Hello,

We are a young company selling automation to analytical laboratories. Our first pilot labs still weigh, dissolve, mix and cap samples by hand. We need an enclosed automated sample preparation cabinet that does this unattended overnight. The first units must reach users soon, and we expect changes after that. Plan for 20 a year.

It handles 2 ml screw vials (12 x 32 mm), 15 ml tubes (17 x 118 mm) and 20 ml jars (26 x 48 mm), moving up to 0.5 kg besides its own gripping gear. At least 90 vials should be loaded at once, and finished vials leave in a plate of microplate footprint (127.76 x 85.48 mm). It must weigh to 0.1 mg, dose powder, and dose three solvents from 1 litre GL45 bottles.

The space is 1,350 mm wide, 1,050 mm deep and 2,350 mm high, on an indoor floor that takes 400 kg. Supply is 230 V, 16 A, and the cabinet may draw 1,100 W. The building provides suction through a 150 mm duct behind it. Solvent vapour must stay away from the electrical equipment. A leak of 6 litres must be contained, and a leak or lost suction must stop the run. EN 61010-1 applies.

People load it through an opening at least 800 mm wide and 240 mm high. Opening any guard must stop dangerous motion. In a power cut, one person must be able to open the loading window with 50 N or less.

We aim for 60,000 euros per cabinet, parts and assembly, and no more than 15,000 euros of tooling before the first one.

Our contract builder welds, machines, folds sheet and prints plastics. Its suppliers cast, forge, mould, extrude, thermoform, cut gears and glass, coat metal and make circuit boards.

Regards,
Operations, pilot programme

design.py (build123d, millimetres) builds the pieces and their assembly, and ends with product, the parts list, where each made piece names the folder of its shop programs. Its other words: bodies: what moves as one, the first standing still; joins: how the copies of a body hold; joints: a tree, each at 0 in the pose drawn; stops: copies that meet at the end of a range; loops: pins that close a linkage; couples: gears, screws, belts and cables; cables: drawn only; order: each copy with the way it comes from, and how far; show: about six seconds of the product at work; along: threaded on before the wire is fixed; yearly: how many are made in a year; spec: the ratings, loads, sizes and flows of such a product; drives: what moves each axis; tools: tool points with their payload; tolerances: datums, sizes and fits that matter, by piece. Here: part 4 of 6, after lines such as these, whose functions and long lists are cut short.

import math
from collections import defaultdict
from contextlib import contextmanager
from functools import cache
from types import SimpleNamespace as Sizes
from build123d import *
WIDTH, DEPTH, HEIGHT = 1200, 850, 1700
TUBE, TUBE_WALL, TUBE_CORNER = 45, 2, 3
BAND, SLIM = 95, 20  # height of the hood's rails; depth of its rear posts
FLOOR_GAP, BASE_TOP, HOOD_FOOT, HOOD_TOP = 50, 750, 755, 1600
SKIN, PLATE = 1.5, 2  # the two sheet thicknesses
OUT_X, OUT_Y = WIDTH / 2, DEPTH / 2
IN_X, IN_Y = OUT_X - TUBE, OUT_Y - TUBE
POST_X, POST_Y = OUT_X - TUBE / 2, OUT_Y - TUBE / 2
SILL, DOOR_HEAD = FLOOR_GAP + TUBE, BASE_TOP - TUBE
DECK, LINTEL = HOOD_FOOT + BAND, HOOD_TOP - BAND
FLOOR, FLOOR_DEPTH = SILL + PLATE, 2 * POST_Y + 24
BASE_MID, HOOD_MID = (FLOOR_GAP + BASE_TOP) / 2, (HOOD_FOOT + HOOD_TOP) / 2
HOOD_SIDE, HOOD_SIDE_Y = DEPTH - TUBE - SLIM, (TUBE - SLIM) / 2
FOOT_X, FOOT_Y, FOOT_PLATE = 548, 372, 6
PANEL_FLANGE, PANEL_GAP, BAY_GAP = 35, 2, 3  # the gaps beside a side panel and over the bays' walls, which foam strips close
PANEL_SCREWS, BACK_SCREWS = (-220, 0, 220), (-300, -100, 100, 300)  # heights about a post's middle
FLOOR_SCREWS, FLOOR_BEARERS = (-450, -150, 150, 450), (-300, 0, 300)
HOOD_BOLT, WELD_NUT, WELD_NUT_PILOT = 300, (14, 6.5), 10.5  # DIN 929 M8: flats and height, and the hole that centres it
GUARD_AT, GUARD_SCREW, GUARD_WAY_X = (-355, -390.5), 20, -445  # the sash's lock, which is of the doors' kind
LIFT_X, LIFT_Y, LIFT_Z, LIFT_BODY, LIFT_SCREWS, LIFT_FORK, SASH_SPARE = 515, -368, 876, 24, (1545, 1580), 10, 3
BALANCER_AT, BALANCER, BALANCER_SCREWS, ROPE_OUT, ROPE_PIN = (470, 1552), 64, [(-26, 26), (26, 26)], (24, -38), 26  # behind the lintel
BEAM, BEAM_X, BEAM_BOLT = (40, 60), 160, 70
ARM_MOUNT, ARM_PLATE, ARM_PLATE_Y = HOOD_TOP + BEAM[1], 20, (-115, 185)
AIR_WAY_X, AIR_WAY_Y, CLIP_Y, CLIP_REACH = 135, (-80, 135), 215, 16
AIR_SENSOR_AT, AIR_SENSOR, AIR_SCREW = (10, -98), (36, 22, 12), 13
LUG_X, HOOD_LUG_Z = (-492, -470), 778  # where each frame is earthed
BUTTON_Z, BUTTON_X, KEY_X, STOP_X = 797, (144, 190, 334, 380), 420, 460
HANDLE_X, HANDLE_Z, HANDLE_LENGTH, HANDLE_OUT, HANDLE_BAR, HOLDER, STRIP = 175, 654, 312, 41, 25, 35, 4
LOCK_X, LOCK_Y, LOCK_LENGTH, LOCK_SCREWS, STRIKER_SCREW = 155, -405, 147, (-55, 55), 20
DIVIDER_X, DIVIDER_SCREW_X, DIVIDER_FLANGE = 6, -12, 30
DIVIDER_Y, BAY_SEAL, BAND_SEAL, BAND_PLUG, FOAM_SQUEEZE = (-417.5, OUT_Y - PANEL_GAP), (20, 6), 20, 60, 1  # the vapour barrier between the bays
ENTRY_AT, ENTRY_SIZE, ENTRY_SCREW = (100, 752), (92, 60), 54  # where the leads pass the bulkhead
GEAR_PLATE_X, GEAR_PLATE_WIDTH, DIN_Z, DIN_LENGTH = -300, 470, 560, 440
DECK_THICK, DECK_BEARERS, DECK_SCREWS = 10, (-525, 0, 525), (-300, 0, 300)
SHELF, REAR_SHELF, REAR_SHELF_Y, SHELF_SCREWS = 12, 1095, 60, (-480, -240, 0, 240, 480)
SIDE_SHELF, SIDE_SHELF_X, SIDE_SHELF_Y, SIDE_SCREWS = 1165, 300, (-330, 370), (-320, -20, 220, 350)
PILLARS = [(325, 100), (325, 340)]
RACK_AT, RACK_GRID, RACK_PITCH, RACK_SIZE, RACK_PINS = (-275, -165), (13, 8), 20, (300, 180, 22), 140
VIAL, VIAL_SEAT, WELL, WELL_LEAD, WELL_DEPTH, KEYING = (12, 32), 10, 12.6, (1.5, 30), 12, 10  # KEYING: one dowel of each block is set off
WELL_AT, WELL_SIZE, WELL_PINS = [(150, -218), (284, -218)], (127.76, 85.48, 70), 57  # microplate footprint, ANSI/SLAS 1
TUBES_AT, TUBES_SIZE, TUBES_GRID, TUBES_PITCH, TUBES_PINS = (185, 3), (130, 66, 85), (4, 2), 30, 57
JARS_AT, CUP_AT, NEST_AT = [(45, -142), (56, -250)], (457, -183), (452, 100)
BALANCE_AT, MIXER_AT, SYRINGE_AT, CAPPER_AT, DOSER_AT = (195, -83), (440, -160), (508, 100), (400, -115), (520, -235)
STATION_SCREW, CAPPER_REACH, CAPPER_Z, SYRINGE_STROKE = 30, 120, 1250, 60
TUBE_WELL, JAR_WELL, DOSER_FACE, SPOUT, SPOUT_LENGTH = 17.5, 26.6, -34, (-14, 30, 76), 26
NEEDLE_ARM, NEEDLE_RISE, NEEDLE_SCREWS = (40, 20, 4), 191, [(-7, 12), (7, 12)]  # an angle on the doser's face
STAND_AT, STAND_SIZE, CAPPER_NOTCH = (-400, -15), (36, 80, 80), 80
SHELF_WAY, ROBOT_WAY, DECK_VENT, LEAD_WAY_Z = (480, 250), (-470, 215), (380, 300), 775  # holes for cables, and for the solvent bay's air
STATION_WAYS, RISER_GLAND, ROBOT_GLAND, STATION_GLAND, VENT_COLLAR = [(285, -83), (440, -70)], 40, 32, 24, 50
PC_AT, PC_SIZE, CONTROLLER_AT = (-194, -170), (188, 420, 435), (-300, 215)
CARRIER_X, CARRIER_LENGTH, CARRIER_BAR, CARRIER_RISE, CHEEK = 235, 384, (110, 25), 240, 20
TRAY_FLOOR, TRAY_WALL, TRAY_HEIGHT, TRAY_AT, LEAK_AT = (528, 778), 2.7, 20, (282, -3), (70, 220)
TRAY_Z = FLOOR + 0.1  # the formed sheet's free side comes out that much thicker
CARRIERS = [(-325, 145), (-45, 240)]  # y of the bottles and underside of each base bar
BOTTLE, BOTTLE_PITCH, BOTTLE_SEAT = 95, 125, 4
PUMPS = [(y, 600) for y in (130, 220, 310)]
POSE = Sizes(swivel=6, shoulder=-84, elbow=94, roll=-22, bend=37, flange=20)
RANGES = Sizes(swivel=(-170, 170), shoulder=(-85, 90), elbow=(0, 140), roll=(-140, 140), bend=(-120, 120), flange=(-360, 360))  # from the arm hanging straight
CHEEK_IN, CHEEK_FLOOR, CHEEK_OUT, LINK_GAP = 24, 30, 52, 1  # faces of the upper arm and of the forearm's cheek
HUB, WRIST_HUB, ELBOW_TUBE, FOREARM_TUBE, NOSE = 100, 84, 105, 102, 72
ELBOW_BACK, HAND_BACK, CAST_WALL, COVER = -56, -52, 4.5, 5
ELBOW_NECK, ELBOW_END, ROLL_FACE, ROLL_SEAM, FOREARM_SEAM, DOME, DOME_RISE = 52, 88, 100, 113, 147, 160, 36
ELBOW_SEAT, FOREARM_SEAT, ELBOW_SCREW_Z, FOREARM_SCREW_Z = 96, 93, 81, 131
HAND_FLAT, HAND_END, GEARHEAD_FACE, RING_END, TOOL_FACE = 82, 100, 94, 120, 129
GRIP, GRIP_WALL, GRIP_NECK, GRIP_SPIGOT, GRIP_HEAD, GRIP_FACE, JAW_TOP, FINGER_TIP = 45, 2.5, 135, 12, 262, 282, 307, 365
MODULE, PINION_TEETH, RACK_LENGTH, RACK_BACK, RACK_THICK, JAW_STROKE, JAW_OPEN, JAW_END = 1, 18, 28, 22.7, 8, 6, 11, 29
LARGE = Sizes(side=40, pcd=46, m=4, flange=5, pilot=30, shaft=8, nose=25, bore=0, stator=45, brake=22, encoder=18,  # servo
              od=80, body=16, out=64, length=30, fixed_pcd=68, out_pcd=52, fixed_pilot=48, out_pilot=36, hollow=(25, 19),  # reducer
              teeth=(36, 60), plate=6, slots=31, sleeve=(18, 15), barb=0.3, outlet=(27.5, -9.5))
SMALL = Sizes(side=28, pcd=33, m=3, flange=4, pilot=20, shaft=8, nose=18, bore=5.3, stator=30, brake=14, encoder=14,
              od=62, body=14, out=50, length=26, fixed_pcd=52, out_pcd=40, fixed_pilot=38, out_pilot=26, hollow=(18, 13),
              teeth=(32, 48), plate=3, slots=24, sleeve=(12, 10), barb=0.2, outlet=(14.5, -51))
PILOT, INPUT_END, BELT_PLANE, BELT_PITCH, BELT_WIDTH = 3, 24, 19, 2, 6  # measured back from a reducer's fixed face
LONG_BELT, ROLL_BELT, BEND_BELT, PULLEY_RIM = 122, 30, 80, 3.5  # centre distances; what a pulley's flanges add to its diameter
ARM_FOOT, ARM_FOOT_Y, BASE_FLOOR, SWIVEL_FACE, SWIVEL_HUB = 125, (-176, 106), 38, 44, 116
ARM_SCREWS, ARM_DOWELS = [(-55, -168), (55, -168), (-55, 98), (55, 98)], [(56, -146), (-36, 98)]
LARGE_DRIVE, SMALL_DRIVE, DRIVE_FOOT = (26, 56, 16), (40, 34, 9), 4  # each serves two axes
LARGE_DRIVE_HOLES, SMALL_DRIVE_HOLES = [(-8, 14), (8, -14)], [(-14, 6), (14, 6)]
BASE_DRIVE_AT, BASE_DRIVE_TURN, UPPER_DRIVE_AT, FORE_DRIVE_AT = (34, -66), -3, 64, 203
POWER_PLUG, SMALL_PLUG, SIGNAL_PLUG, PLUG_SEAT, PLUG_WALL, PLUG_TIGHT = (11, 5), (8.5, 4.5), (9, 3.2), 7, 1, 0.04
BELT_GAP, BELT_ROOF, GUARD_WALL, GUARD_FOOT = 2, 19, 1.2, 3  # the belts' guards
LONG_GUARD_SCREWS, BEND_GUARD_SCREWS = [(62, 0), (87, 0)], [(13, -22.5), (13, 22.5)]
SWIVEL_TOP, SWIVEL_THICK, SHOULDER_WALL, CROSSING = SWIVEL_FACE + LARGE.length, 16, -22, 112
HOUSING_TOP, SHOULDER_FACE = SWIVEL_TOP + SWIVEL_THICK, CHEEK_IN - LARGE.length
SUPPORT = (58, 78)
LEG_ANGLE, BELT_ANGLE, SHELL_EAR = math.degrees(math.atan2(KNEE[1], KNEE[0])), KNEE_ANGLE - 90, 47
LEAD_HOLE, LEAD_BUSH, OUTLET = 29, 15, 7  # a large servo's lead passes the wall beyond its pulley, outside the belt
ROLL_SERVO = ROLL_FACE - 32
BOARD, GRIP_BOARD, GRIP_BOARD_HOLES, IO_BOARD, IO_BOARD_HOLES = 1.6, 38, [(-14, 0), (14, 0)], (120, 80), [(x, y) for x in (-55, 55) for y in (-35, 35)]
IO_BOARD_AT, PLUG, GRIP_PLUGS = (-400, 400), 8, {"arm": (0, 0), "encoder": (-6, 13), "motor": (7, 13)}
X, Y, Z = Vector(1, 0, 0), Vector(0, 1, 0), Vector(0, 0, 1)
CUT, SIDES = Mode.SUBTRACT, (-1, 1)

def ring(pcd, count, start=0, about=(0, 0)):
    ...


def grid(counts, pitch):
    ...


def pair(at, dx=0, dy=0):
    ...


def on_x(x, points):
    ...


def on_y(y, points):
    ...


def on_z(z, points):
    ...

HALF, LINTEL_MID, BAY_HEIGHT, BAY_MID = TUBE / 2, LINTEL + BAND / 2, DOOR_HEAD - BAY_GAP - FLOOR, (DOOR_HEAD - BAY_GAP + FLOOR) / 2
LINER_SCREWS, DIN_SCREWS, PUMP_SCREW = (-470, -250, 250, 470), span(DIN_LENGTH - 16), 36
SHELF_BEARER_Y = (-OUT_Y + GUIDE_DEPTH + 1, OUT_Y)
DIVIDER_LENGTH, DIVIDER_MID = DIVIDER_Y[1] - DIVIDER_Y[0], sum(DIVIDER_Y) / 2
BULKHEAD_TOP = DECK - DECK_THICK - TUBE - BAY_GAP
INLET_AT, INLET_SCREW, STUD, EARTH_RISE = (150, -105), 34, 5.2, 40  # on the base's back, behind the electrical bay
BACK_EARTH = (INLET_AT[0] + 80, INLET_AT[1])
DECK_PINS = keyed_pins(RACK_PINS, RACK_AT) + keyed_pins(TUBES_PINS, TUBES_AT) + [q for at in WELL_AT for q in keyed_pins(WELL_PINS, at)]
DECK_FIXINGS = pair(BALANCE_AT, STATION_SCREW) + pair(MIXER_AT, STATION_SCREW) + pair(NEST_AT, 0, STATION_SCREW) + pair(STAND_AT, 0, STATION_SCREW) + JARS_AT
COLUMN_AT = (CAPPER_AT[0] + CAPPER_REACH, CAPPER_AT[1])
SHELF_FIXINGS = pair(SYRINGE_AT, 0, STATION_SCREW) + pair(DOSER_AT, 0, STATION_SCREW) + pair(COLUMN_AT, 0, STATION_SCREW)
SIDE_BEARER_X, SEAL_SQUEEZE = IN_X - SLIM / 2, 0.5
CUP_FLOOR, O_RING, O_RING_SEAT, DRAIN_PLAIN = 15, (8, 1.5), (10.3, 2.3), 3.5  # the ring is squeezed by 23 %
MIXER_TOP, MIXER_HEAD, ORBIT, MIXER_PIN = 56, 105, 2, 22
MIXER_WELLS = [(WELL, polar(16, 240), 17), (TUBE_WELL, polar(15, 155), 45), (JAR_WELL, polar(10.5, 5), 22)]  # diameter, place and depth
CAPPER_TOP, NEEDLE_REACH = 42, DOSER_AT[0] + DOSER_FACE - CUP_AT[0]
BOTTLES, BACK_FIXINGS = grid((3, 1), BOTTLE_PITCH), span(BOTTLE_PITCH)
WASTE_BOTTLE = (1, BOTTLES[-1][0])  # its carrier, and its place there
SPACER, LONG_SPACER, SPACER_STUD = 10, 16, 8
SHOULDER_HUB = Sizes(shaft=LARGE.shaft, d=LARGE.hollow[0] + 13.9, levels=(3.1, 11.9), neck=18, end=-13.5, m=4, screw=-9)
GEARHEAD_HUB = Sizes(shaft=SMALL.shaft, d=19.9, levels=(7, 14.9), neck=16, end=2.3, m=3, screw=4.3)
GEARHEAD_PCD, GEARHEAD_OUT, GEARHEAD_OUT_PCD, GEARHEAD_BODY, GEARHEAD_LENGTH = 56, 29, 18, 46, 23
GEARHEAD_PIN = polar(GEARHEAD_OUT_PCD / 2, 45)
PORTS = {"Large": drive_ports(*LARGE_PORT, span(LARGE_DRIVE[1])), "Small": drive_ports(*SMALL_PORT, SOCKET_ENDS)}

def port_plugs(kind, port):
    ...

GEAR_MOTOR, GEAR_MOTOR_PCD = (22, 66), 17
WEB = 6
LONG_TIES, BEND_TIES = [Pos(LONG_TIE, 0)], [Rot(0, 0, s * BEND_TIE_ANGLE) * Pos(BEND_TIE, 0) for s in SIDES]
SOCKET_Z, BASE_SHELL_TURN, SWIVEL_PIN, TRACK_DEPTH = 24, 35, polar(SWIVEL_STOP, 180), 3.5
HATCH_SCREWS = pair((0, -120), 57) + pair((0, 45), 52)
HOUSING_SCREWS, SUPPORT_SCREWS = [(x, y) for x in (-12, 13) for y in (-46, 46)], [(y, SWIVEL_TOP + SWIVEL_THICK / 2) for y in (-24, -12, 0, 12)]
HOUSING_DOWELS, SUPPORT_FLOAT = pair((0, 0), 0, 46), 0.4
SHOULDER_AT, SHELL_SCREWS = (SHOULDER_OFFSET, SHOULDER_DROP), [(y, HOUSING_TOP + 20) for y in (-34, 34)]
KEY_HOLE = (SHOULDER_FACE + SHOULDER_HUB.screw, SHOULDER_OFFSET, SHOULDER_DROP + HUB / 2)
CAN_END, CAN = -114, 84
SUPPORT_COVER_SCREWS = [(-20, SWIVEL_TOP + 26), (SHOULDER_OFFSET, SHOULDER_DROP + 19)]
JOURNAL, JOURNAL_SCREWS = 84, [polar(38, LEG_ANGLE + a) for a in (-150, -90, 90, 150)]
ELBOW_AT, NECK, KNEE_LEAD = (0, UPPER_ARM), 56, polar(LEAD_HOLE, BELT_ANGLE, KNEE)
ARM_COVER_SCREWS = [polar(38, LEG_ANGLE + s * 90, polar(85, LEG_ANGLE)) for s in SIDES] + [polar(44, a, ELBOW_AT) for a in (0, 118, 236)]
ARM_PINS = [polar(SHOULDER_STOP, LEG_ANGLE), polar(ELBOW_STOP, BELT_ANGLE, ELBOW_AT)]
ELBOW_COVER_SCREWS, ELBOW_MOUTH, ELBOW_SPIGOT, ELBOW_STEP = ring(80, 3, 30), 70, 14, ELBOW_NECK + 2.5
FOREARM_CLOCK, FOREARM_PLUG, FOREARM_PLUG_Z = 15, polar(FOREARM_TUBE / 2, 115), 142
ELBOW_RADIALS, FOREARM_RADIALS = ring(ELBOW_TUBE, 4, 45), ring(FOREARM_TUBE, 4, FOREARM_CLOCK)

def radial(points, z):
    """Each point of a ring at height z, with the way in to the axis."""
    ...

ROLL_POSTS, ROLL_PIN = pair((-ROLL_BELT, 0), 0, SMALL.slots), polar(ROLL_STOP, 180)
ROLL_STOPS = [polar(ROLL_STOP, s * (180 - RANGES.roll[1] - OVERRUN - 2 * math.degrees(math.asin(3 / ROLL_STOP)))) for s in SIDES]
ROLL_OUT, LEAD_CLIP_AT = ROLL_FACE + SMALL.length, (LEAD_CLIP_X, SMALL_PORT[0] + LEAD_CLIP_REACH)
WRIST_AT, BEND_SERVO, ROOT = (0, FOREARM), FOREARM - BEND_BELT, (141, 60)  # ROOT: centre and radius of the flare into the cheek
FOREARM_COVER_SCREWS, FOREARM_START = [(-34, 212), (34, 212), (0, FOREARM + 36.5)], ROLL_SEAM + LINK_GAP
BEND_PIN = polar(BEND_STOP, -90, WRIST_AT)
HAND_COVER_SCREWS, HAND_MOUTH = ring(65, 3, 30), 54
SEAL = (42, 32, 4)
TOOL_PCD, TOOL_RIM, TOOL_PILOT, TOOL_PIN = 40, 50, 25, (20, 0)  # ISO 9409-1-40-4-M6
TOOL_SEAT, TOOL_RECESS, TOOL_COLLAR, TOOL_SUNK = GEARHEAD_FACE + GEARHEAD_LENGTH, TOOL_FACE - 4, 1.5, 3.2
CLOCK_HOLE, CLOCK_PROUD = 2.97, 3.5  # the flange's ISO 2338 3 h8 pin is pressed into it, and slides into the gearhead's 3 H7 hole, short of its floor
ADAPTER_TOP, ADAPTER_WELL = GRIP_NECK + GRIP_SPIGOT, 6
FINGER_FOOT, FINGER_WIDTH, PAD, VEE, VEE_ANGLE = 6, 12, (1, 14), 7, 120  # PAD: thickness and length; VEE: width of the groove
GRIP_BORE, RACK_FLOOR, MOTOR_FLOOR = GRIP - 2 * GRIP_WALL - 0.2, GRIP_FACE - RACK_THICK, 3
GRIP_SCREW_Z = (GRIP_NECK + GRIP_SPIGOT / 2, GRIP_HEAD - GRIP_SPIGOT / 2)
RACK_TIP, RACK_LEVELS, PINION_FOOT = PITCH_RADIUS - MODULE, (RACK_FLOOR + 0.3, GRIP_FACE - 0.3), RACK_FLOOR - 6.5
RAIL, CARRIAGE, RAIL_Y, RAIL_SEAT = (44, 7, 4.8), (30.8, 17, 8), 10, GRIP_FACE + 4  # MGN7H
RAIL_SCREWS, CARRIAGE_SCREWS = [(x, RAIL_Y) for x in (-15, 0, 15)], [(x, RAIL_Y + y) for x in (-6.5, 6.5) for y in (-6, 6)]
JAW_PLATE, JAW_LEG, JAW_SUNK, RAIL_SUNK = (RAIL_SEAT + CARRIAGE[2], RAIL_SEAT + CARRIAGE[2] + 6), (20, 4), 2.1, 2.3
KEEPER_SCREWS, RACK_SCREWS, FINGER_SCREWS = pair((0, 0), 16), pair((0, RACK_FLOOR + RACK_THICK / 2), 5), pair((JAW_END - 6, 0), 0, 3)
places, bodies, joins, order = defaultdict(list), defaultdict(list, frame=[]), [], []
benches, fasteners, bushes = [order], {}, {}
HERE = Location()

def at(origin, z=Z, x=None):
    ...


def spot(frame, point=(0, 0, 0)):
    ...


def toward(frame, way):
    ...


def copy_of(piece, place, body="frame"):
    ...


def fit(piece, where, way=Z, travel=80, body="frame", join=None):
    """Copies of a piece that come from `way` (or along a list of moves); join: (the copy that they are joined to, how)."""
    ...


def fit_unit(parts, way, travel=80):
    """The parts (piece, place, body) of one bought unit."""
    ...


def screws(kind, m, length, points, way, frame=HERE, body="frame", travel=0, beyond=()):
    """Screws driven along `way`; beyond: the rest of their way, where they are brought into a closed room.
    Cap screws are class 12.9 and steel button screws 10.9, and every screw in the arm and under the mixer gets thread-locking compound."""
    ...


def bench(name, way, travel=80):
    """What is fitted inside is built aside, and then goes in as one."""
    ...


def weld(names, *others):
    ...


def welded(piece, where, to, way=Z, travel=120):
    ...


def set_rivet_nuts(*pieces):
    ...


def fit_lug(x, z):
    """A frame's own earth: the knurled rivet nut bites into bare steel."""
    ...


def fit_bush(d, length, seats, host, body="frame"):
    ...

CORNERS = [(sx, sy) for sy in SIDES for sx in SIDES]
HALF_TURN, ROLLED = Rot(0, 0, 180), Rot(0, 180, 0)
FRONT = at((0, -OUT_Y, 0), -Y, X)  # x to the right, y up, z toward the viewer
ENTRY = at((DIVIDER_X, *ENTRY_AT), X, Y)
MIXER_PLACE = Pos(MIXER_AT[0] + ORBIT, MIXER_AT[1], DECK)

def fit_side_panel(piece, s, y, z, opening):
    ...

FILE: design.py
def build_base():
    low, high = SILL - TUBE / 2, BASE_TOP - TUBE / 2
    front = fit("Sill rail", Pos(0, -POST_Y, low))
    bearers = welded("Cross rail", [Pos(x, 0, low) for x in FLOOR_BEARERS], front)
    rear = welded("Sill rail", Pos(0, POST_Y, low), bearers)
    posts = welded("Door post", [Pos(s * POST_X, -POST_Y, BASE_MID) for s in SIDES], front)
    posts = posts + welded("Back post", [Pos(-POST_X, POST_Y, BASE_MID), Pos(POST_X, POST_Y, BASE_MID) * ROLLED], rear)
    for k, s in enumerate(SIDES):
        rail = welded("Cross rail", Pos(s * POST_X, 0, low), posts[k::2], s * X)
        for sy, sill in zip(SIDES, front + rear):
            welded("Foot plate", Pos(s * FOOT_X, sy * FOOT_Y, FLOOR_GAP), [*rail, sill], -Z)
        welded("Bolting rail", Pos(s * POST_X, 0, high), posts[k::2])
    rails = welded("Door rail", Pos(0, -POST_Y, high), posts[:2]) + welded("Back rail", Pos(0, POST_Y, high), posts[2:])
    welded("Bulkhead", at((DIVIDER_X, 0, 0), -X, -Y), rails)
    set_rivet_nuts("Sill rail", "Door post", "Back post", "Door rail", "Back rail")
    fit_lug(LUG_X[0], high)
    fit("Cable entry", ENTRY, X, 20)
    screws("Button", 4, 16, on_z(8, pair((0, 0), ENTRY_SCREW)), -Z, ENTRY)
    fit("Nut M4", [ENTRY * Pos(x, y, -PLATE - 3.2) for x, y in pair((0, 0), ENTRY_SCREW)], -X, 20)
    for sx, sy in CORNERS:
        with bench(f"foot {sx} {sy}", -Z, 45):
            fit("Foot", Pos(sx * FOOT_X, sy * FOOT_Y, 0))
            fit("Nut M12", Pos(sx * FOOT_X, sy * FOOT_Y, FLOOR_GAP - FOOT_PLATE - 10.8))
    fit("Floor", Pos(0, 0, SILL), -Y, 900)
    divider = at((DIVIDER_X, DIVIDER_MID, BAY_MID), -X, -Y)
    with bench("divider", -Y, 900):
        fit("Divider", divider)
        set_rivet_nuts("Divider")
        fit("Divider seal", Pos(DIVIDER_X - DIVIDER_FLANGE / 2, 0, DOOR_HEAD - BAY_GAP), join=("Divider-1", "glue"))
        fit("Panel seal", at((DIVIDER_SCREW_X, DIVIDER_Y[1], BASE_MID), Y, X), Y, 10, join=("Divider-1", "glue"))
        for y, z in PUMPS:
            fit("Dosing pump", pump := at((DIVIDER_X, y, z), X, Y), X)
            screws("Button", 4, 12, on_z(4, pair((0, 0), 0, PUMP_SCREW)), -Z, pump)
    screws("Button", 5, 16, [(DIVIDER_SCREW_X, s * POST_Y, FLOOR + PLATE) for s in SIDES], -Z, beyond=[-X * 60, -Y * 900])
    screws("Button", 5, 16, [(DIVIDER_SCREW_X, s * POST_Y, DOOR_HEAD - BAY_GAP - PLATE) for s in SIDES], Z, beyond=[-X * 60, -Y * 900])
    fit("Bay seal", Pos(DIVIDER_X, 0, 0), X, 20, join=("Divider-1", "glue"))
    build_gear_plate()
    screws("Button", 5, 16, [(x, POST_Y, FLOOR + PLATE) for x in FLOOR_SCREWS[:2]], -Z)
    screws("Button", 5, 12, [(x, -POST_Y, FLOOR) for x in FLOOR_SCREWS] + [(x, POST_Y, FLOOR) for x in FLOOR_SCREWS[2:]], -Z)
    fit("Shim", [Pos(x, POST_Y, DOOR_HEAD - BAY_GAP) for x in FLOOR_SCREWS[:2]], Y, 40)
    screws("Button", 5, 16, [(x, POST_Y, DOOR_HEAD - BAY_GAP - PLATE) for x in FLOOR_SCREWS[:2]], Z)
    for s in SIDES:
        fit_side_panel("Base panel", s, 0, BASE_MID, 2 * IN_Y)
        for sy in SIDES:
            screws("Button", 5, 16, [(s * POST_X, sy * (IN_Y - PANEL_GAP - SKIN), BASE_MID + z) for z in PANEL_SCREWS], sy * Y, beyond=[-s * X * 60, -Y * 900])
        lock = Pos(s * LOCK_X, LOCK_Y, DOOR_HEAD)
        fit("Door lock", lock, -Y)
        screws("Cap", 5, 25, [(x, 12, -15) for x in LOCK_SCREWS], Z, lock, beyond=[-Z * 20, -Y * 100])


SWITCHGEAR = {"Terminals": (-170, 50, 60, 48), "Breaker": (-120, 36, 86, 74), "Contactor": (-70, 45, 78, 88), "Safety relay": (-25, 23, 100, 114),
              "Power supply": (35, 60, 124, 116), "Network switch": (110, 40, 110, 80), "Station fuses": (165, 44, 60, 60)}  # place on the rail, width, height, depth
GEAR_FACE = at((GEAR_PLATE_X, IN_Y, 0), -Y, X)
EARTH_STUDS = [GEAR_FACE * Pos(0, BAY_MID + EARTH_RISE, 0) * HALF_TURN, FRONT * Pos(-BACK_EARTH[0], BASE_MID + BACK_EARTH[1], -DEPTH)]
IO_PLACE = at((IO_BOARD_AT[0], IN_Y - SPACER, IO_BOARD_AT[1]), -Y, X)


def build_gear_plate():
    with bench("gear plate", -Y, 900):
        fit("Gear plate", at((GEAR_PLATE_X, IN_Y, BAY_MID), Y, -X))
        set_rivet_nuts("Gear plate")
        rail = fit("DIN rail", GEAR_FACE * Pos(0, DIN_Z, 0), -Y)[0]
        screws("Button", 4, 10, [(x, DIN_Z, 1) for x in DIN_SCREWS], -Z, GEAR_FACE)
        for piece, (x, *_) in SWITCHGEAR.items():
            fit(piece, GEAR_FACE * Pos(x, DIN_Z, 0), -Y, join=(rail, "snap"))  # each has a sprung latch of its own
        fit("Earth stud", EARTH_STUDS[0], -Y, join=("Gear plate-1", "press"))
        fit("Spacer", [IO_PLACE * Pos(x, y, -SPACER) for x, y in IO_BOARD_HOLES], -Y, 20)
        fit("Switching board", IO_PLACE, -Y)
        screws("Cap", 3, 6, on_z(BOARD, IO_BOARD_HOLES), -Z, IO_PLACE)


def build_bays():
    lift_out = [Z * 6, -Y * 900]
    fit("Robot controller", Pos(*CONTROLLER_AT, FLOOR), lift_out, join=("Floor-1", "rests"))
    fit("PC", Pos(*PC_AT, FLOOR), lift_out, join=("Floor-1", "rests"))
    fit("Spill tray", Pos(*TRAY_AT, TRAY_Z), lift_out, join=("Floor-1", "rests"))
    fit("Leak sensor", Pos(*LEAK_AT, TRAY_Z + TRAY_WALL), [Z * 30, -Y * 900], join=("Spill tray-1", "rests"))
    with bench("bottle carrier", [Z * 45, -Y * 600]):
        cheeks = [at((CARRIER_X + s * (CARRIER_LENGTH + CHEEK) / 2, 0, TRAY_Z + TRAY_WALL), X, Y) for s in SIDES]
        fit("Carrier cheek", cheeks[0], join=("Spill tray-1", "rests"))
        fit("Base bar", [Pos(CARRIER_X, y, z) for y, z in CARRIERS], X)
        fit("Carrier cheek", cheeks[1], X, join=("Spill tray-1", "rests"))
        for k, (y, z) in enumerate(CARRIERS):
            bar, back = Pos(CARRIER_X, y, z), CARRIER_BAR[0] / 2 + STRIP
            for s in SIDES:
                screws("Cap", 5, 30, [(s * (CARRIER_LENGTH / 2 + CHEEK), dy, CARRIER_BAR[1] / 2) for dy in (-35, 35)], -s * X, bar)
            fit("Carrier back", bar * at((0, back, 0), -Y, X), Z, 300)
            screws("Button", 5, 12, [(x, back, CARRIER_BAR[1] / 2) for x in BACK_FIXINGS], -Y, bar)
            for x, _ in BOTTLES:
                fit("Bottle", foot := bar * Pos(x, 0, CARRIER_BAR[1] - BOTTLE_SEAT), join=(f"Base bar-{k + 1}", "rests"))
                fit("Waste cap" if (k, x) == WASTE_BOTTLE else "Bottle cap", foot * Pos(0, 0, CARRIER_RISE))
            with bench(f"neck bar {k}", Z):
                fit("Neck bar", neck := bar * Pos(0, 0, CARRIER_RISE))
                fit("Shoulder screw", [neck * at((x, back - STRIP, CARRIER_BAR[1] / 2), Y) for x in BACK_FIXINGS], Y, 12, join=(f"Carrier back-{k + 1}", "rests"))


def build_hood():
    low, high = HOOD_FOOT + BAND / 2, LINTEL + BAND / 2
    with bench("hood frame", Z):
        front = fit("Control band", Pos(0, -POST_Y, low))
        bearers = welded("Deck bearer", [Pos(x, 0, DECK - DECK_THICK - TUBE / 2) for x in DECK_BEARERS], front)
        rear = welded("Rear band", Pos(0, POST_Y, low), bearers)
        posts = welded("Window post", [Pos(-POST_X, -POST_Y, HOOD_MID), Pos(POST_X, -POST_Y, HOOD_MID) * ROLLED], front)
        posts = posts + welded("Slim post", [Pos(s * POST_X, OUT_Y - SLIM / 2, HOOD_MID) for s in SIDES], rear)
        welded("Shelf rail", Pos(0, POST_Y, REAR_SHELF - SHELF - TUBE / 2), posts[2:], Y)
        welded("Shelf bearer", Pos(SIDE_BEARER_X, sum(SHELF_BEARER_Y) / 2, SIDE_SHELF - SHELF - TUBE / 2), posts[1::2], -X)
        for k, s in enumerate(SIDES):
            band = welded("Side band", Pos(s * POST_X, HOOD_SIDE_Y, low), posts[k::2], s * X)
            for sy in SIDES:
                with bench(f"hood pad {s} {sy}", -Z):
                    weld(pad := fit("Hood pad", Pos(s * POST_X, sy * HOOD_BOLT, BASE_TOP)), *band)
                    welded("Weld nut M8", Pos(s * POST_X, sy * HOOD_BOLT, HOOD_FOOT), pad, Z, 20)
            welded("Side lintel", Pos(s * POST_X, HOOD_SIDE_Y, high) * Rot(0, 0, 90 + 90 * s), posts[k::2])
        lintels = welded("Lintel", Pos(0, -POST_Y, high), posts[:2]) + welded("Rear lintel", Pos(0, POST_Y, high), posts[2:])
        welded("Beam", [Pos(s * BEAM_X, 0, HOOD_TOP + BEAM[1] / 2) for s in SIDES], lintels)
        set_rivet_nuts("Deck bearer", "Window post", "Slim post", "Shelf rail", "Shelf bearer", "Side lintel", "Lintel", "Rear lintel", "Control band", "Rear band", "Beam")
        fit_lug(LUG_X[1], HOOD_LUG_Z)
        fit("Bulkhead seal", Pos(DIVIDER_X - PLATE / 2, 0, BULKHEAD_TOP - FOAM_SQUEEZE), -Z, join=(bearers[1], "glue"))
        fit_bush(9, 6, [Pos(GUARD_WAY_X, GUARD_AT[1], DECK)], "Control band-1")
        for band, turned in zip(rear + front, (HERE, HALF_TURN)):
            fit("Band seal", Pos(DIVIDER_X - PLATE / 2, 0, 0) * turned, -Z, join=(band, "glue"))
        benches[-1].append({"put": [copy_of("Band plug", Pos(DIVIDER_X + BAND_PLUG / 2, -POST_Y, low))], "in_place": "poured"})
        joins.append(["Band plug-1", *front, "glue"])
        fit("Band gland", [at((x, -IN_Y, LEAD_WAY_Z), Y, X) for x in DECK_BEARERS[::2]], Y, 20, join=(*front, "press"))
    for s in SIDES:
        screws("Cap", 8, 20, [(s * POST_X, sy * HOOD_BOLT, BASE_TOP - TUBE_WALL) for sy in SIDES], Z, travel=70, beyond=[-s * X * 60, -Y * 900])
    for piece, xs in (("Push button", BUTTON_X), ("Key switch", [KEY_X])):
        fit(piece, [FRONT * Pos(x, BUTTON_Z, 0) for x in xs], -Y, 45)
    fit_unit([(piece, FRONT * Pos(STOP_X, BUTTON_Z, 0), "frame") for piece in ("Stop button", "Stop collar")], -Y, 45)
    fit("Ring nut", [FRONT * Pos(x, BUTTON_Z, -TUBE_WALL - 7) for x in (*BUTTON_X, KEY_X, STOP_X)], [Y * 70, Z * 150, -Y * 200])
    fit("Button gland", [at((x, -IN_Y, BUTTON_Z), Y) for x in (*BUTTON_X, KEY_X, STOP_X)], Y, 20, join=(*front, "press"))
    with bench("deck", [Z * 30, -Y * 900]):
        fit("Deck", deck := Pos(0, 0, DECK))
        fit("Dowel", [deck * Pos(x, y, -DECK_THICK) for x, y in DECK_PINS], join=("Deck-1", "press"))
        fit("Station gland", [deck * Pos(*xy) * Rot(0, 0, turn) for xy, turn in zip(STATION_WAYS, (90, 0))], Z, 20, join=("Deck-1", "press"))
        for piece, xy in (("Riser gland", SHELF_WAY), ("Robot gland", ROBOT_WAY), ("Vent collar", DECK_VENT)):
            fit(piece, deck * Pos(*xy), Z, 20, join=("Deck-1", "press"))
        fit("Balance", deck * Pos(*BALANCE_AT))
        fit_unit([("Mixer", deck * Pos(*MIXER_AT), "frame"), ("Mixer crank", deck * Pos(*MIXER_AT), "mixer crank"), ("Mixer cup", MIXER_PLACE, "mixer cup")], Z)
        fit("Plate nest", deck * Pos(*NEST_AT))
        fit("Vial stand", deck * Pos(*STAND_AT))
        fit("Jar nest", [deck * Pos(*xy) for xy in JARS_AT])
        screws("Cap", 5, 20, on_z(-DECK_THICK, DECK_FIXINGS), Z, deck)
    screws("Flat", 5, 20, [(x, y, DECK) for x in DECK_BEARERS for y in DECK_SCREWS], -Z)
    fit("Deck seal", deck, [Z * 165, -Y * 900], join=("Deck-1", "glue"))


# The arm's frames, from the ceiling to the tool.
BASE = Pos(0, 0, ARM_MOUNT) * Rot(180, 0, 0)
TURN = BASE * Rot(0, 0, POSE.swivel)
SHOULDER = TURN * Pos(0, *SHOULDER_AT)
UPPER = SHOULDER * Rot(POSE.shoulder, 0, 0)
LEG = UPPER * Rot(LEG_ANGLE - 90, 0, 0)  # z runs to the upper arm's knee
ELBOW = UPPER * Pos(0, *ELBOW_AT) * Rot(POSE.elbow, 0, 0)
FORE = ELBOW * Rot(0, 0, POSE.roll)
HAND = FORE * Pos(0, *WRIST_AT) * Rot(POSE.bend, 0, 0)
TOOL = HAND * Rot(0, 0, POSE.flange)
INWARD, OUTWARD = at((CHEEK_IN, 0, 0), -X, Y), at((SHOULDER_FACE, 0, 0), X, Y)  # a reducer's place on a pitch axis
FLIP = Rot(180, 0, 0)
# The belt-driven axes: reducer on the parent link and on the driven link, direction and distance of the servo, and its face along the reducer's axis.
BELTED = {
    "swivel": Sizes(size=LARGE, kind="Large", on="frame", moves="turntable", fixed=BASE * Pos(0, 0, SWIVEL_FACE), out=TURN * Pos(0, 0, SWIVEL_FACE),
                    angle=-90, centres=LONG_BELT, belt="Long belt", face=Pos(0, 0, LARGE.plate) * FLIP, ratio=50),
    "elbow": Sizes(size=LARGE, kind="Large", on="upper arm", moves="elbow", fixed=UPPER * Pos(0, *ELBOW_AT) * INWARD, out=ELBOW * INWARD,
                   angle=-BELT_ANGLE, centres=LONG_BELT, belt="Long belt", face=Pos(0, 0, LARGE.plate) * FLIP, ratio=50),
    "roll": Sizes(size=SMALL, kind="Small", on="elbow", moves="forearm", fixed=ELBOW * Pos(0, 0, ROLL_FACE), out=FORE * Pos(0, 0, ROLL_FACE),
                  angle=180, centres=ROLL_BELT, belt="Roll belt", face=Pos(0, 0, ROLL_SERVO - ROLL_FACE), ratio=50),
    "bend": Sizes(size=SMALL, kind="Small", on="forearm", moves="hand", fixed=FORE * Pos(0, *WRIST_AT) * INWARD, out=HAND * INWARD,
                  angle=90, centres=BEND_BELT, belt="Bend belt", face=Pos(0, 0, -WEB) * FLIP, ratio=50)}
for drive in BELTED.values():
    drive.line = drive.fixed * Rot(0, 0, drive.angle)  # x points from the reducer to the servo
    drive.motor = drive.line * Pos(drive.centres, 0, 0) * drive.face
    drive.floor = drive.line * Pos(0, 0, -WEB) * FLIP
SHOULDER_SERVO, FLANGE_SERVO = SHOULDER * at((SHOULDER_WALL, 0, 0), X, Y), HAND * Pos(0, 0, GEARHEAD_FACE)
SERVO_DRIVES = {"frame": ("Large", BASE * Pos(*BASE_DRIVE_AT, BASE_FLOOR) * Rot(0, 0, BASE_DRIVE_TURN) * FLIP),
                "upper arm": ("Large", LEG * at((CHEEK_FLOOR, 0, UPPER_DRIVE_AT), X, Y)), "forearm": ("Small", FORE * at((CHEEK_FLOOR, 0, FORE_DRIVE_AT), X, Y))}
joints, couples, drives = [], [], []


def hinge(name, on, moves, frame, axis=Z, **more):
    joints.append({"name": name, "type": "hinge", "on": on, "moves": moves, "at": frame.position, "axis": toward(frame, axis), **more})


def fit_servo(axis, kind, frame, body, way, turned=HERE):
    parts = [(f"{kind} {part}", *((frame * turned, f"{axis} rotor") if part == "rotor" else (frame, body))) for part in ("servo", "rotor", "brake", "encoder")]
    hinge(f"{axis} rotor", body, f"{axis} rotor", frame)
    return fit_unit(parts, way, 100)[:2]


def fit_pulley(piece, place, shaft, body):
    name = fit(piece, place, toward(place, -Z), 30, body)[0]
    screws("Set", 3, 4, [(shaft / 2 - 0.5 + 4, 0, 7)], -X, place, body)
    return name


def hub_screw(hub, frame, body, travel):
    screws("Set", hub.m, hub.m + 1, [(hub.shaft / 2 - 0.5 + hub.m + 1, 0, hub.screw)], -X, frame, body, travel)


def fit_drive(piece, place, holes, body):
    fit(piece, place, toward(place, Z), 40, body)
    screws("Cap", 3, 8, on_z(DRIVE_FOOT, holes), -Z, place, body)


def fit_servo_drive(body):
    kind, place = SERVO_DRIVES[body]
    fit_drive(f"{kind} drive", place, LARGE_DRIVE_HOLES if kind == "Large" else SMALL_DRIVE_HOLES, body)


def fit_plugs(body):
    kind, place = SERVO_DRIVES[body]
    host = f"{kind} drive-{len(places[kind + ' drive'])}"
    for port, plane in PORTS[kind].items():
        for piece in port_plugs(kind, port):
            fit(piece, seat := place * plane.location, [toward(seat, Z) * (PLUG_SEAT + 1), toward(seat, Y) * 50], 0, body, (host, "press"))


def fit_guard(piece, axis, holes, tie=None, ties=()):
    d = BELTED[axis]
    guard = fit(piece, d.floor, toward(d.floor, Z), 45, d.on)[0]
    screws("Cap", 3, 8, on_z(GUARD_FOOT, holes), -Z, d.floor, d.on, 30)
    for place in ties:
        benches[-1].append({"put": [name := copy_of(tie, d.floor * Pos(0, 0, BELT_ROOF + GUARD_WALL) * place, d.on)], "in_place": "tied"})
        joins.append([name, guard, "tie"])


def fit_pins(piece, points, way, frame, body, host):
    """Dowels that stand on these points and reach along `way`, which is also where they come from."""
    fit(piece, [frame * at(p, way) for p in points], toward(frame, way), 30, body, (host, "press"))


def reducer_parts(axis):
    """A belt-driven reducer with its pulley."""
    d = BELTED[axis]
    _, d.flexspline, d.generator = fit_unit([(f"{d.kind} spline", d.fixed, d.on), (f"{d.kind} flexspline", d.out, d.moves), (f"{d.kind} wave generator", d.line, f"{axis} input")], Z)
    d.driven = fit_pulley(f"{d.kind} driven pulley", d.line * Pos(0, 0, -BELT_PLANE), d.size.hollow[0], f"{axis} input")
    hinge(f"{axis} input", d.on, f"{axis} input", d.fixed)
    couples.append({"follows": f"{axis} input", "drive": axis, "ratio": d.ratio * (-1 if axis in ("swivel", "roll") else 1), "between": [d.generator, d.flexspline], "unit": True})


def fit_reducer(axis):
    d = BELTED[axis]
    with bench(f"{axis} reducer", toward(d.fixed, Z), 60):
        reducer_parts(axis)
    fixed_screws(d)


def fixed_screws(d):
    screws("Cap", d.size.m, 12 if d.size is SMALL else 16, on_z(-WEB, ring(d.size.fixed_pcd, 6)), Z, d.fixed, d.on)


def fit_motor(axis, seat_below):
    """Servo, plate and pulley as one; seat_below: the plate lies on its link with the servo's side."""
    d = BELTED[axis]
    s, side = d.size, 1 if seat_below else -1
    with bench(f"{axis} motor", toward(d.motor, Z * side), 70 if seat_below else 40):
        fit(f"{d.kind} motor plate", d.motor, body=d.on)
        d.servo = fit_servo(axis, d.kind, d.motor, d.on, toward(d.motor, -Z))
        screws("Cap", s.m, 8 if s is SMALL else 10, on_z(-s.flange, ring(s.pcd, 2, 45)), Z, d.motor, d.on)
        driver = fit_pulley(f"{d.kind} driver pulley", d.line * Pos(d.centres, 0, -BELT_PLANE) * (FLIP if axis == "roll" else HERE), s.shaft, f"{axis} rotor")
    belt = copy_of(d.belt, d.line * Pos(0, 0, -BELT_PLANE), d.on)
    benches[-1].append({"put": [belt], "in_place": "wound"})  # an endless belt, laid over both pulleys before the plate is screwed down
    screws("Cap", s.m, 8 if s is SMALL else 12, on_z(s.plate * seat_below, pair((0, 0), 0, s.slots)), -Z * side, d.motor, d.on)
    couples.append({"follows": f"{axis} rotor", "drive": f"{axis} input", "between": [driver, d.driven], "belt": belt})


def output_screws(axis, link, kind="Cap"):
    d = BELTED[axis]
    screws(kind, d.size.m, 12, on_z(d.size.length + WEB, ring(d.size.out_pcd, 6)), -Z, d.out, d.moves)
    fit(f"{d.kind} sleeve", d.out, toward(d.out, Z), 70, d.moves, (link, "snap"))


def fit_cover(piece, frame, face, way, points, body):
    fit(piece, frame, toward(frame, way * X), 30, body)
    screws("Flat", 3, 10, on_x(face + way * (COVER - 0.2), points), -way * X, frame, body)


def fit_shell(axis, turn=0):
    d = BELTED[axis]
    frame = d.line * Pos(d.centres, 0, 0) * Rot(0, 0, turn)
    fit("Motor shell", frame, toward(frame, Z), 100, d.on)
    screws("Button", 3, 8, on_z(3, pair((0, 0), SHELL_EAR)), -Z, frame, d.on)


def build_turntable():
    up, right, to_key = toward(TURN, -Z), toward(TURN, X), Rot(0, 0, 90)
    reducer_parts("swivel")
    with bench("swivel flange", -up):
        fit("Swivel flange", TURN, body="turntable")
        fit_pins("Dowel", on_z(SWIVEL_TOP - 6, [SWIVEL_PIN]) + on_z(HOUSING_TOP - 9, HOUSING_DOWELS), Z, TURN, "turntable", "Swivel flange-1")
    output_screws("swivel", "Swivel flange-1")
    fit("Shoulder housing", TURN, -up, body="turntable")
    screws("Cap", 5, 20, on_z(SWIVEL_TOP + 6, HOUSING_SCREWS), Z, TURN, "turntable")
    with bench("arm base", up):
        fit("Arm base", BASE)
        fit("Dowel", [BASE * Pos(x, y, -9) for x, y in ARM_DOWELS], Z, 20, join=("Arm base-1", "press"))
    fit_bush(LEAD_BUSH, WEB, [BASE * at((0, -LEAD_HOLE - LONG_BELT, BASE_FLOOR), -Z)], "Arm base-1")
    fixed_screws(BELTED["swivel"])
    fit_servo_drive("frame")
    fit_motor("swivel", False)
    fit_guard("Belt guard", "swivel", LONG_GUARD_SCREWS)
    fit_plugs("frame")
    fit_shell("swivel", BASE_SHELL_TURN)
    fit("Arm socket", BASE * at((0, ARM_FOOT_Y[0], SOCKET_Z), -Y), toward(BASE, -Y), 20)
    fit_unit([("Shoulder spline", SHOULDER * OUTWARD, "turntable"), ("Shoulder flexspline", UPPER * OUTWARD, "upper arm"), ("Shoulder wave hub", SHOULDER * OUTWARD * to_key, "shoulder rotor")], right)
    screws("Cap", 4, 25, on_x(SHOULDER_WALL, ring(LARGE.fixed_pcd, 6)), X, SHOULDER, "turntable")
    servo = fit_servo("shoulder", "Large", SHOULDER_SERVO, "turntable", -right, to_key)
    screws("Cap", 4, 12, on_z(-LARGE.flange, ring(LARGE.pcd, 2, 45)), Z, SHOULDER_SERVO, "turntable")
    hub_screw(SHOULDER_HUB, SHOULDER * OUTWARD * to_key, "shoulder rotor", HUB / 2)
    screws("Set", 5, 6, [Vector(KEY_HOLE) - Z * 0.5], -Z, TURN, "turntable")
    couples.append({"follows": "shoulder rotor", "drive": "shoulder", "ratio": -100, "between": ["Shoulder wave hub-1", "Shoulder flexspline-1"], "unit": True})
    fit("Shoulder shell", TURN, -right, 100, "turntable")
    screws("Button", 3, 8, on_x(SHOULDER_WALL - 3, SHELL_SCREWS), X, TURN, "turntable")
    fit("Shoulder cap", SHOULDER, -right, 20, "turntable")
    fit("Tapping screw", [SHOULDER * at(p, -X) for p in on_x(CAN_END - 2.5, ring(60, 2))], -right, 15, "turntable")
    return servo


def build_upper_arm():
    right = toward(TURN, X)
    fit("Upper arm", UPPER, right, body="upper arm")
    screws("Cap", 4, 12, on_x(CHEEK_FLOOR, ring(LARGE.out_pcd, 6)), -X, UPPER, "upper arm")
    fit_bush(LEAD_BUSH, WEB, [UPPER * at((CHEEK_FLOOR, *KNEE_LEAD), X)], "Upper arm-1", "upper arm")
    fit_pins("Dowel 5x10", on_x(CHEEK_FLOOR - 10, ARM_PINS), X, UPPER, "upper arm", "Upper arm-1")
    fit_servo_drive("upper arm")
    fit_reducer("elbow")
    fit_motor("elbow", False)
    fit_guard("Belt guard", "elbow", LONG_GUARD_SCREWS, "Cable tie", LONG_TIES)
    fit_plugs("upper arm")
    fit_shell("elbow")
    fit("Journal", UPPER * Plane.YZ.location, right, 30, "upper arm")
    screws("Flat", 3, 10, on_x(CHEEK_OUT + 3.8, JOURNAL_SCREWS), -X, UPPER, "upper arm")
    fit_cover("Upper arm cover", UPPER, CHEEK_OUT, 1, ARM_COVER_SCREWS, "upper arm")
    seat = SHOULDER * at((SUPPORT[0], 0, 0), X)
    fit_unit([("Bearing inner ring", seat, "upper arm"), ("Bearing outer ring", seat, "turntable")], right, 20)
    joins.append(["Bearing inner ring-1", "Journal-1", "press"])
    fit_bush(15, 13, [seat * Pos(0, 0, 7)], "Journal-1", "upper arm")
    fit("Crossing tube", TURN * at((0, 0, CROSSING), X), right, 60, "turntable")
    fit("Side support", TURN, right, 30, "turntable")
    screws("Cap", 5, 20, on_x(SUPPORT[1] - 10, SUPPORT_SCREWS), -X, TURN, "turntable")
    fit_cover("Support cover", TURN, SUPPORT[1], 1, SUPPORT_COVER_SCREWS, "turntable")


def radial_screws(points, z, length, frame, body):
    for point, way in radial(points, z):
        screws("Flat", 3, length, [Vector(point) + way * 0.3], way, frame, body)

def build_forearm():
    fit("Elbow", ELBOW, toward(ELBOW, -X), 40, "elbow")
    output_screws("elbow", "Elbow-1", "Steel button")
    with bench("roll drive", toward(ELBOW, Z), 90):
        fit("Roll housing", ELBOW, body="elbow")
        fit_pins("Dowel", on_z(ROLL_FACE - WEB, ROLL_STOPS), Z, ELBOW, "elbow", "Roll housing-1")
        fit_reducer("roll")
        fit("Motor post", [ELBOW * Pos(x, y, ROLL_SERVO + SMALL.plate) for x, y in ROLL_POSTS], toward(ELBOW, -Z), 40, "elbow")
        screws("Cap", 3, 12, on_z(ROLL_FACE, ROLL_POSTS), -Z, ELBOW, "elbow")
        fit_motor("roll", False)
    radial_screws(ELBOW_RADIALS, ELBOW_SCREW_Z, 8, ELBOW, "elbow")
    fit_cover("Elbow cover", ELBOW, ELBOW_BACK, -1, ELBOW_COVER_SCREWS, "elbow")
    fit("Roll flange", FORE, toward(FORE, Z), 20, "forearm")
    output_screws("roll", "Roll flange-1")
    fit_pins("Dowel 6x28", on_z(ROLL_OUT + 10 - 28, [ROLL_PIN]), Z, FORE, "forearm", "Roll flange-1")
    fit("Long spacer", post := FORE * Pos(*LEAD_CLIP_AT, ROLL_OUT + 10), toward(FORE, Z), 10, "forearm")
    fit("Lead clip", post * Pos(0, 0, LONG_SPACER) * HALF_TURN, toward(FORE, Z), 10, "forearm")
    screws("Cap", 3, 8, [(0, 0, LONG_SPACER + 1.6)], -Z, post, "forearm")
    fit("Forearm", FORE, toward(FORE, Z), 40, "forearm")
    radial_screws(FOREARM_RADIALS, FOREARM_SCREW_Z, 10, FORE, "forearm")
    for point, way in radial([FOREARM_PLUG], FOREARM_PLUG_Z):
        screws("Set", 5, 6, [Vector(point) + way * 0.3], way, FORE, "forearm")
    fit_pins("Dowel 5x10", on_x(CHEEK_FLOOR - 10, [BEND_PIN]), X, FORE, "forearm", "Forearm-1")
    fit_servo_drive("forearm")
    fit_reducer("bend")
    fit_motor("bend", True)
    fit_plugs("forearm")
    fit_guard("Bend guard", "bend", BEND_GUARD_SCREWS, "Short cable tie", BEND_TIES)
    fit_cover("Forearm cover", FORE, CHEEK_OUT, 1, FOREARM_COVER_SCREWS, "forearm")


def build_hand():
    ahead = toward(HAND, Z)
    fit("Hand", HAND, toward(HAND, -X), 40, "hand")
    output_screws("bend", "Hand-1")
    with bench("flange drive", ahead):
        fit_unit([("Gearhead", FLANGE_SERVO, "hand"), ("Gearhead output", TOOL * Pos(0, 0, GEARHEAD_FACE), "gripper"), ("Gearhead wave hub", FLANGE_SERVO, "flange rotor")], ahead)
        servo = fit_servo("flange", "Small", FLANGE_SERVO * HALF_TURN, "hand", -ahead, HALF_TURN)
        screws("Cap", 3, 10, on_z(-SMALL.flange, ring(SMALL.pcd, 2, 45)), Z, FLANGE_SERVO, "hand")
        hub_screw(GEARHEAD_HUB, FLANGE_SERVO, "flange rotor", GEARHEAD_BODY / 2)
    couples.append({"follows": "flange rotor", "drive": "flange", "ratio": -50, "between": ["Gearhead wave hub-1", "Gearhead output-1"], "unit": True})
    fit("Wrist ring", HAND, ahead, 30, "hand")
    screws("Cap", 3, 20, on_z(RING_END - 7, ring(GEARHEAD_PCD, 4, 45)), -Z, HAND, "hand")
    fit("Lip seal", HAND * Pos(0, 0, RING_END - SEAL[2]), ahead, 10, "hand", ("Wrist ring-1", "press"))
    fit_cover("Hand cover", HAND, HAND_BACK, -1, HAND_COVER_SCREWS, "hand")
    with bench("tool flange", ahead, 20):  # its pins are pressed in over an anvil, so that the gearhead's bearing takes none of the force
        flange = fit("Tool flange", TOOL, body="gripper")[0]
        fit_pins("Dowel 3x8", on_z(TOOL_SEAT - CLOCK_PROUD + 8, [GEARHEAD_PIN]), -Z, TOOL, "gripper", flange)
        fit_pins("Dowel 6x10", on_z(TOOL_FACE - 6, [TOOL_PIN]), Z, TOOL, "gripper", flange)
    screws("Cap", 3, 10, on_z(TOOL_RECESS - TOOL_SUNK, ring(GEARHEAD_OUT_PCD, 4)), -Z, TOOL, "gripper")
    return servo


GRIP_BOARD_PLACE, LINER_END = TOOL * Pos(0, 0, ADAPTER_TOP + LONG_SPACER), GEARHEAD_FACE - SMALL.stator - SMALL.brake - SMALL.encoder + 0.5


def build_gripper():
    ahead, motor = toward(TOOL, Z), TOOL * Pos(0, 0, GRIP_HEAD)
    with bench("rotor liner", ahead, 110):
        fit("Tool sleeve", TOOL, body="gripper")
        fit("Rotor liner", TOOL * Pos(0, 0, LINER_END), -ahead, 25, "gripper", ("Tool sleeve-1", "press"))
    fit("Gripper adapter", TOOL, ahead, 30, "gripper")
    screws("Cap", 6, 12, on_z(GRIP_NECK, ring(TOOL_PCD, 4, 45)), -Z, TOOL, "gripper")
    fit("Long spacer", [GRIP_BOARD_PLACE * Pos(x, y, -LONG_SPACER) for x, y in GRIP_BOARD_HOLES], ahead, 10, "gripper")
    fit("Gripper board", GRIP_BOARD_PLACE, ahead, 20, "gripper")
    screws("Cap", 3, 6, on_z(BOARD, GRIP_BOARD_HOLES), -Z, GRIP_BOARD_PLACE, "gripper")
    with bench("gripper head", ahead):  # the motor's leads hang out of the tube, and are plugged into the board before it goes on
        fit("Gripper head", TOOL, body="gripper")
        fit_unit([("Gear motor", motor, "gripper"), ("Gear motor shaft", motor, "pinion")], -ahead, 40)
        screws("Cap", 2, 6, on_z(MOTOR_FLOOR, ring(GEAR_MOTOR_PCD, 2, 90)), -Z, motor, "gripper")
        fit("Pinion", TOOL, ahead, 20, "pinion")
        screws("Set", 3, 4, [(6.5, 0, PINION_FOOT + 3)], -X, TOOL, "pinion", 25)  # the pinion is bedded in retaining compound as well
        sides = {"left jaw": TOOL, "right jaw": TOOL * HALF_TURN}
        fit("Keeper", TOOL, ahead, 10, "gripper")
        screws("Flat", 3, 10, on_z(RAIL_SEAT, KEEPER_SCREWS), -Z, TOOL, "gripper")
        for body, frame in sides.items():
            fit("Jaw rail", frame, ahead, 15, "gripper")
            screws("Cap", 2, 6, on_z(RAIL_SEAT + RAIL[2] - RAIL_SUNK, RAIL_SCREWS), -Z, frame, "gripper")
            fit("Jaw carriage", frame, toward(frame, X), 45, body)
        for body, frame in sides.items():
            with bench(body, toward(frame, Y), 40):
                fit("Jaw", frame, body=body)
                fit("Rack", frame, toward(frame, -Y), 30, body)
                screws("Flat", 3, 10, on_y(RACK_BACK + JAW_LEG[1], RACK_SCREWS), -Y, frame, body)
            screws("Cap", 2, 6, on_z(JAW_PLATE[1] - JAW_SUNK, CARRIAGE_SCREWS), -Z, frame, body)
        for body, frame in sides.items():
            finger = fit("Finger", frame, ahead, 10, body)[0]
            fit("Finger pad", frame, ahead, 20, body, (finger, "glue"))
            screws("Cap", 3, 12, on_z(JAW_TOP + FINGER_FOOT, FINGER_SCREWS), -Z, frame, body)
            joints.append({"name": body, "type": "slide", "on": "gripper", "moves": body, "at": spot(frame, (0, RAIL_Y, RAIL_SEAT + 3)), "axis": toward(frame, X), "range": [-JAW_STROKE, JAW_STROKE]})
        fit("Gripper tube", TOOL, -ahead, 80, "gripper")
        for s in SIDES:
            screws("Flat", 3, 8, [(0, s * GRIP / 2, GRIP_SCREW_Z[1])], -s * Y, TOOL, "gripper")
    for s in SIDES:
        screws("Flat", 3, 8, [(0, s * GRIP / 2, GRIP_SCREW_Z[0])], -s * Y, TOOL, "gripper")


def build_arm():
    with bench("arm", Z, 800):
        shoulder_servo = build_turntable()
        build_upper_arm()
        build_forearm()
        flange_servo = build_hand()
        build_gripper()
        fit("Arm plate", Pos(0, 0, ARM_MOUNT), Z, 20)
        screws("Cap", 6, 30, on_z(-ARM_PLATE, ARM_SCREWS), Z, BASE)
        fit("Hatch", Pos(0, 0, ARM_MOUNT), Z, 30)
        screws("Button", 4, 10, on_z(-PLATE, HATCH_SCREWS), Z, BASE)
        fit_drive("Air sensor", Pos(*AIR_SENSOR_AT, ARM_MOUNT + ARM_PLATE), pair((0, 0), AIR_SCREW), "frame")
    fit("Cable clip", clip := Pos(-BEAM_X, CLIP_Y - CLIP_REACH, ARM_MOUNT), Z, 20)
    screws("Button", 5, 12, [(0, 0, 2)], -Z, clip)
    screws("Cap", 8, 16, [(sx * BEAM_X, sy * BEAM_BOLT, ARM_MOUNT - TUBE_WALL) for sx, sy in CORNERS], Z, travel=260, beyond=[Y * 600])
    # name, parent, child, frame, axis, servo, rated and peak N m, degrees a second
    for name, on, moves, frame, axis, servo, rated, peak, speed in [
            ("swivel", "frame", "turntable", TURN, Z, BELTED["swivel"].servo, 21, 44, 315),
            ("shoulder", "turntable", "upper arm", UPPER, X, shoulder_servo, 31, 70, 315),
            ("elbow", "upper arm", "elbow", ELBOW, X, BELTED["elbow"].servo, 21, 44, 420),
            ("roll", "elbow", "forearm", FORE * Pos(0, 0, ROLL_SEAM), Z, BELTED["roll"].servo, 5, 15, 600),
            ("bend", "forearm", "hand", HAND, X, BELTED["bend"].servo, 5, 15, 600),
            ("flange", "hand", "gripper", TOOL * Pos(0, 0, TOOL_SEAT), Z, flange_servo, 3.3, 8, 600)]:
        hinge(name, on, moves, frame, axis, range=[limit - getattr(POSE, name) for limit in getattr(RANGES, name)])
        drives.append({"joint": name, "by": servo, "rated": rated, "peak": peak, "speed": speed, "brake": True})
    # Drawn in like this, the arm swivels through its whole range clear of the shelves and of the swivel's motor.
    swivel = next(joint for joint in joints if joint["name"] == "swivel")
    swivel["after"] = {name: angle - getattr(POSE, name) for name, angle in (("shoulder", -68), ("elbow", 126), ("roll", 0), ("bend", -58))}


NEEDLE_PLACE = Pos(DOSER_AT[0] + DOSER_FACE, CUP_AT[1], SIDE_SHELF + NEEDLE_RISE) * Rot(0, 0, 90)


def build_shelves():
    side = Pos(0, 0, SIDE_SHELF)
    with bench("rear shelf", [Z * 8, Y * 450]):
        fit("Rear shelf", Pos(0, 0, REAR_SHELF))
        fit_bush(RISER_GLAND, 10, [Pos(*SHELF_WAY, REAR_SHELF)], "Rear shelf-1")
        fit("Robot gland", Pos(*ROBOT_WAY, REAR_SHELF), Z, 20, join=("Rear shelf-1", "press"))
        fit("Pillar", [Pos(x, y, REAR_SHELF) for x, y in PILLARS])
        screws("Cap", 5, 20, on_z(REAR_SHELF - SHELF, PILLARS), Z)
    screws("Flat", 5, 25, [(x, POST_Y, REAR_SHELF) for x in SHELF_SCREWS], -Z)
    with bench("side shelf", [-X * 10, -Y * 900]):
        fit("Side shelf", side)
        fit_bush(RISER_GLAND, 10, [side * Pos(*SHELF_WAY)], "Side shelf-1")
        fit_unit([("Syringe pump", side * Pos(*SYRINGE_AT), "frame"), ("Plunger", side * Pos(*SYRINGE_AT), "plunger")], Z)
        fit("Powder doser", side * Pos(*DOSER_AT))
        fit("Capper column", side * Pos(*COLUMN_AT))
        fit("Drain fitting", side * Pos(*CUP_AT, -SHELF), -Z, 35)
        fit("Drain seal", side * Pos(*CUP_AT, O_RING_SEAT[1] - O_RING[1] / 2), Z, 20)
        fit("Rinse cup", side * Pos(*CUP_AT), Z, 25)
        screws("Cap", 5, 20, on_z(-SHELF, SHELF_FIXINGS), Z, side)
        capper = Pos(*CAPPER_AT, CAPPER_Z)
        fit_unit([("Capper", capper, "frame"), ("Capper chuck", capper, "capper chuck"), ("Capper jaw", capper, "rear chuck jaw"), ("Capper jaw", capper * HALF_TURN, "front chuck jaw")], Z)
        screws("Cap", 5, 20, on_z(-8, pair((CAPPER_REACH, 0), 0, STATION_SCREW)), -Z, capper)
        fit("Needle arm", NEEDLE_PLACE, -X, 20)
        screws("Button", 4, 10, on_y(NEEDLE_ARM[2], NEEDLE_SCREWS), -Y, NEEDLE_PLACE)
        fit("Needle", NEEDLE_PLACE * Pos(0, NEEDLE_REACH, NEEDLE_ARM[2]), Z, 40)
    screws("Flat", 5, 25, [(SIDE_BEARER_X, y, SIDE_SHELF) for y in SIDE_SCREWS], -Z)
    screws("Flat", 5, 20, on_z(SIDE_SHELF, PILLARS), -Z)


def fit_vessels(piece, cap, frames, high, seat, body="frame"):
    fit(piece, frames, [Z * (high + 20), -Y * 700], 0, body, (seat, "rests"))
    fit(cap, [f * Pos(0, 0, high) for f in frames], [Z * 30, -Y * 700], 0, body)


def build_labware():
    deck = Pos(0, 0, DECK)
    for piece, xy in (("Vial rack", RACK_AT), ("Tube block", TUBES_AT), ("Dark well block", WELL_AT[0]), ("Well block", WELL_AT[1])):
        fit(piece, deck * Pos(*xy), Z, 15, join=("Deck-1", "rests"))
    fit_vessels("Vial", "Vial cap", [deck * Pos(*RACK_AT) * Pos(x, y, VIAL_SEAT) for x, y in grid(RACK_GRID, RACK_PITCH)], VIAL[1], "Vial rack-1")
    fit_vessels("Vial", "Vial cap", [MIXER_PLACE * Pos(*place, MIXER_HEAD - deep) for _, place, deep in MIXER_WELLS[:1]], VIAL[1], "Mixer cup-1", "mixer cup")
    fit_vessels("Tube", "Tube cap", [deck * Pos(*TUBES_AT) * Pos(x, y, 15) for x, y in grid(TUBES_GRID, TUBES_PITCH)], 118, "Tube block-1")
    for k, xy in enumerate(JARS_AT):
        fit_vessels("Jar", "Jar cap", [deck * Pos(*xy, 13)], 48, f"Jar nest-{k + 1}")
    fit("Microplate", deck * Pos(*NEST_AT, 11), Z, 10, join=("Plate nest-1", "rests"))


def balancer(side):
    return Pos(side * BALANCER_AT[0], LIFT_Y, BALANCER_AT[1]) * (HALF_TURN if side < 0 else HERE)
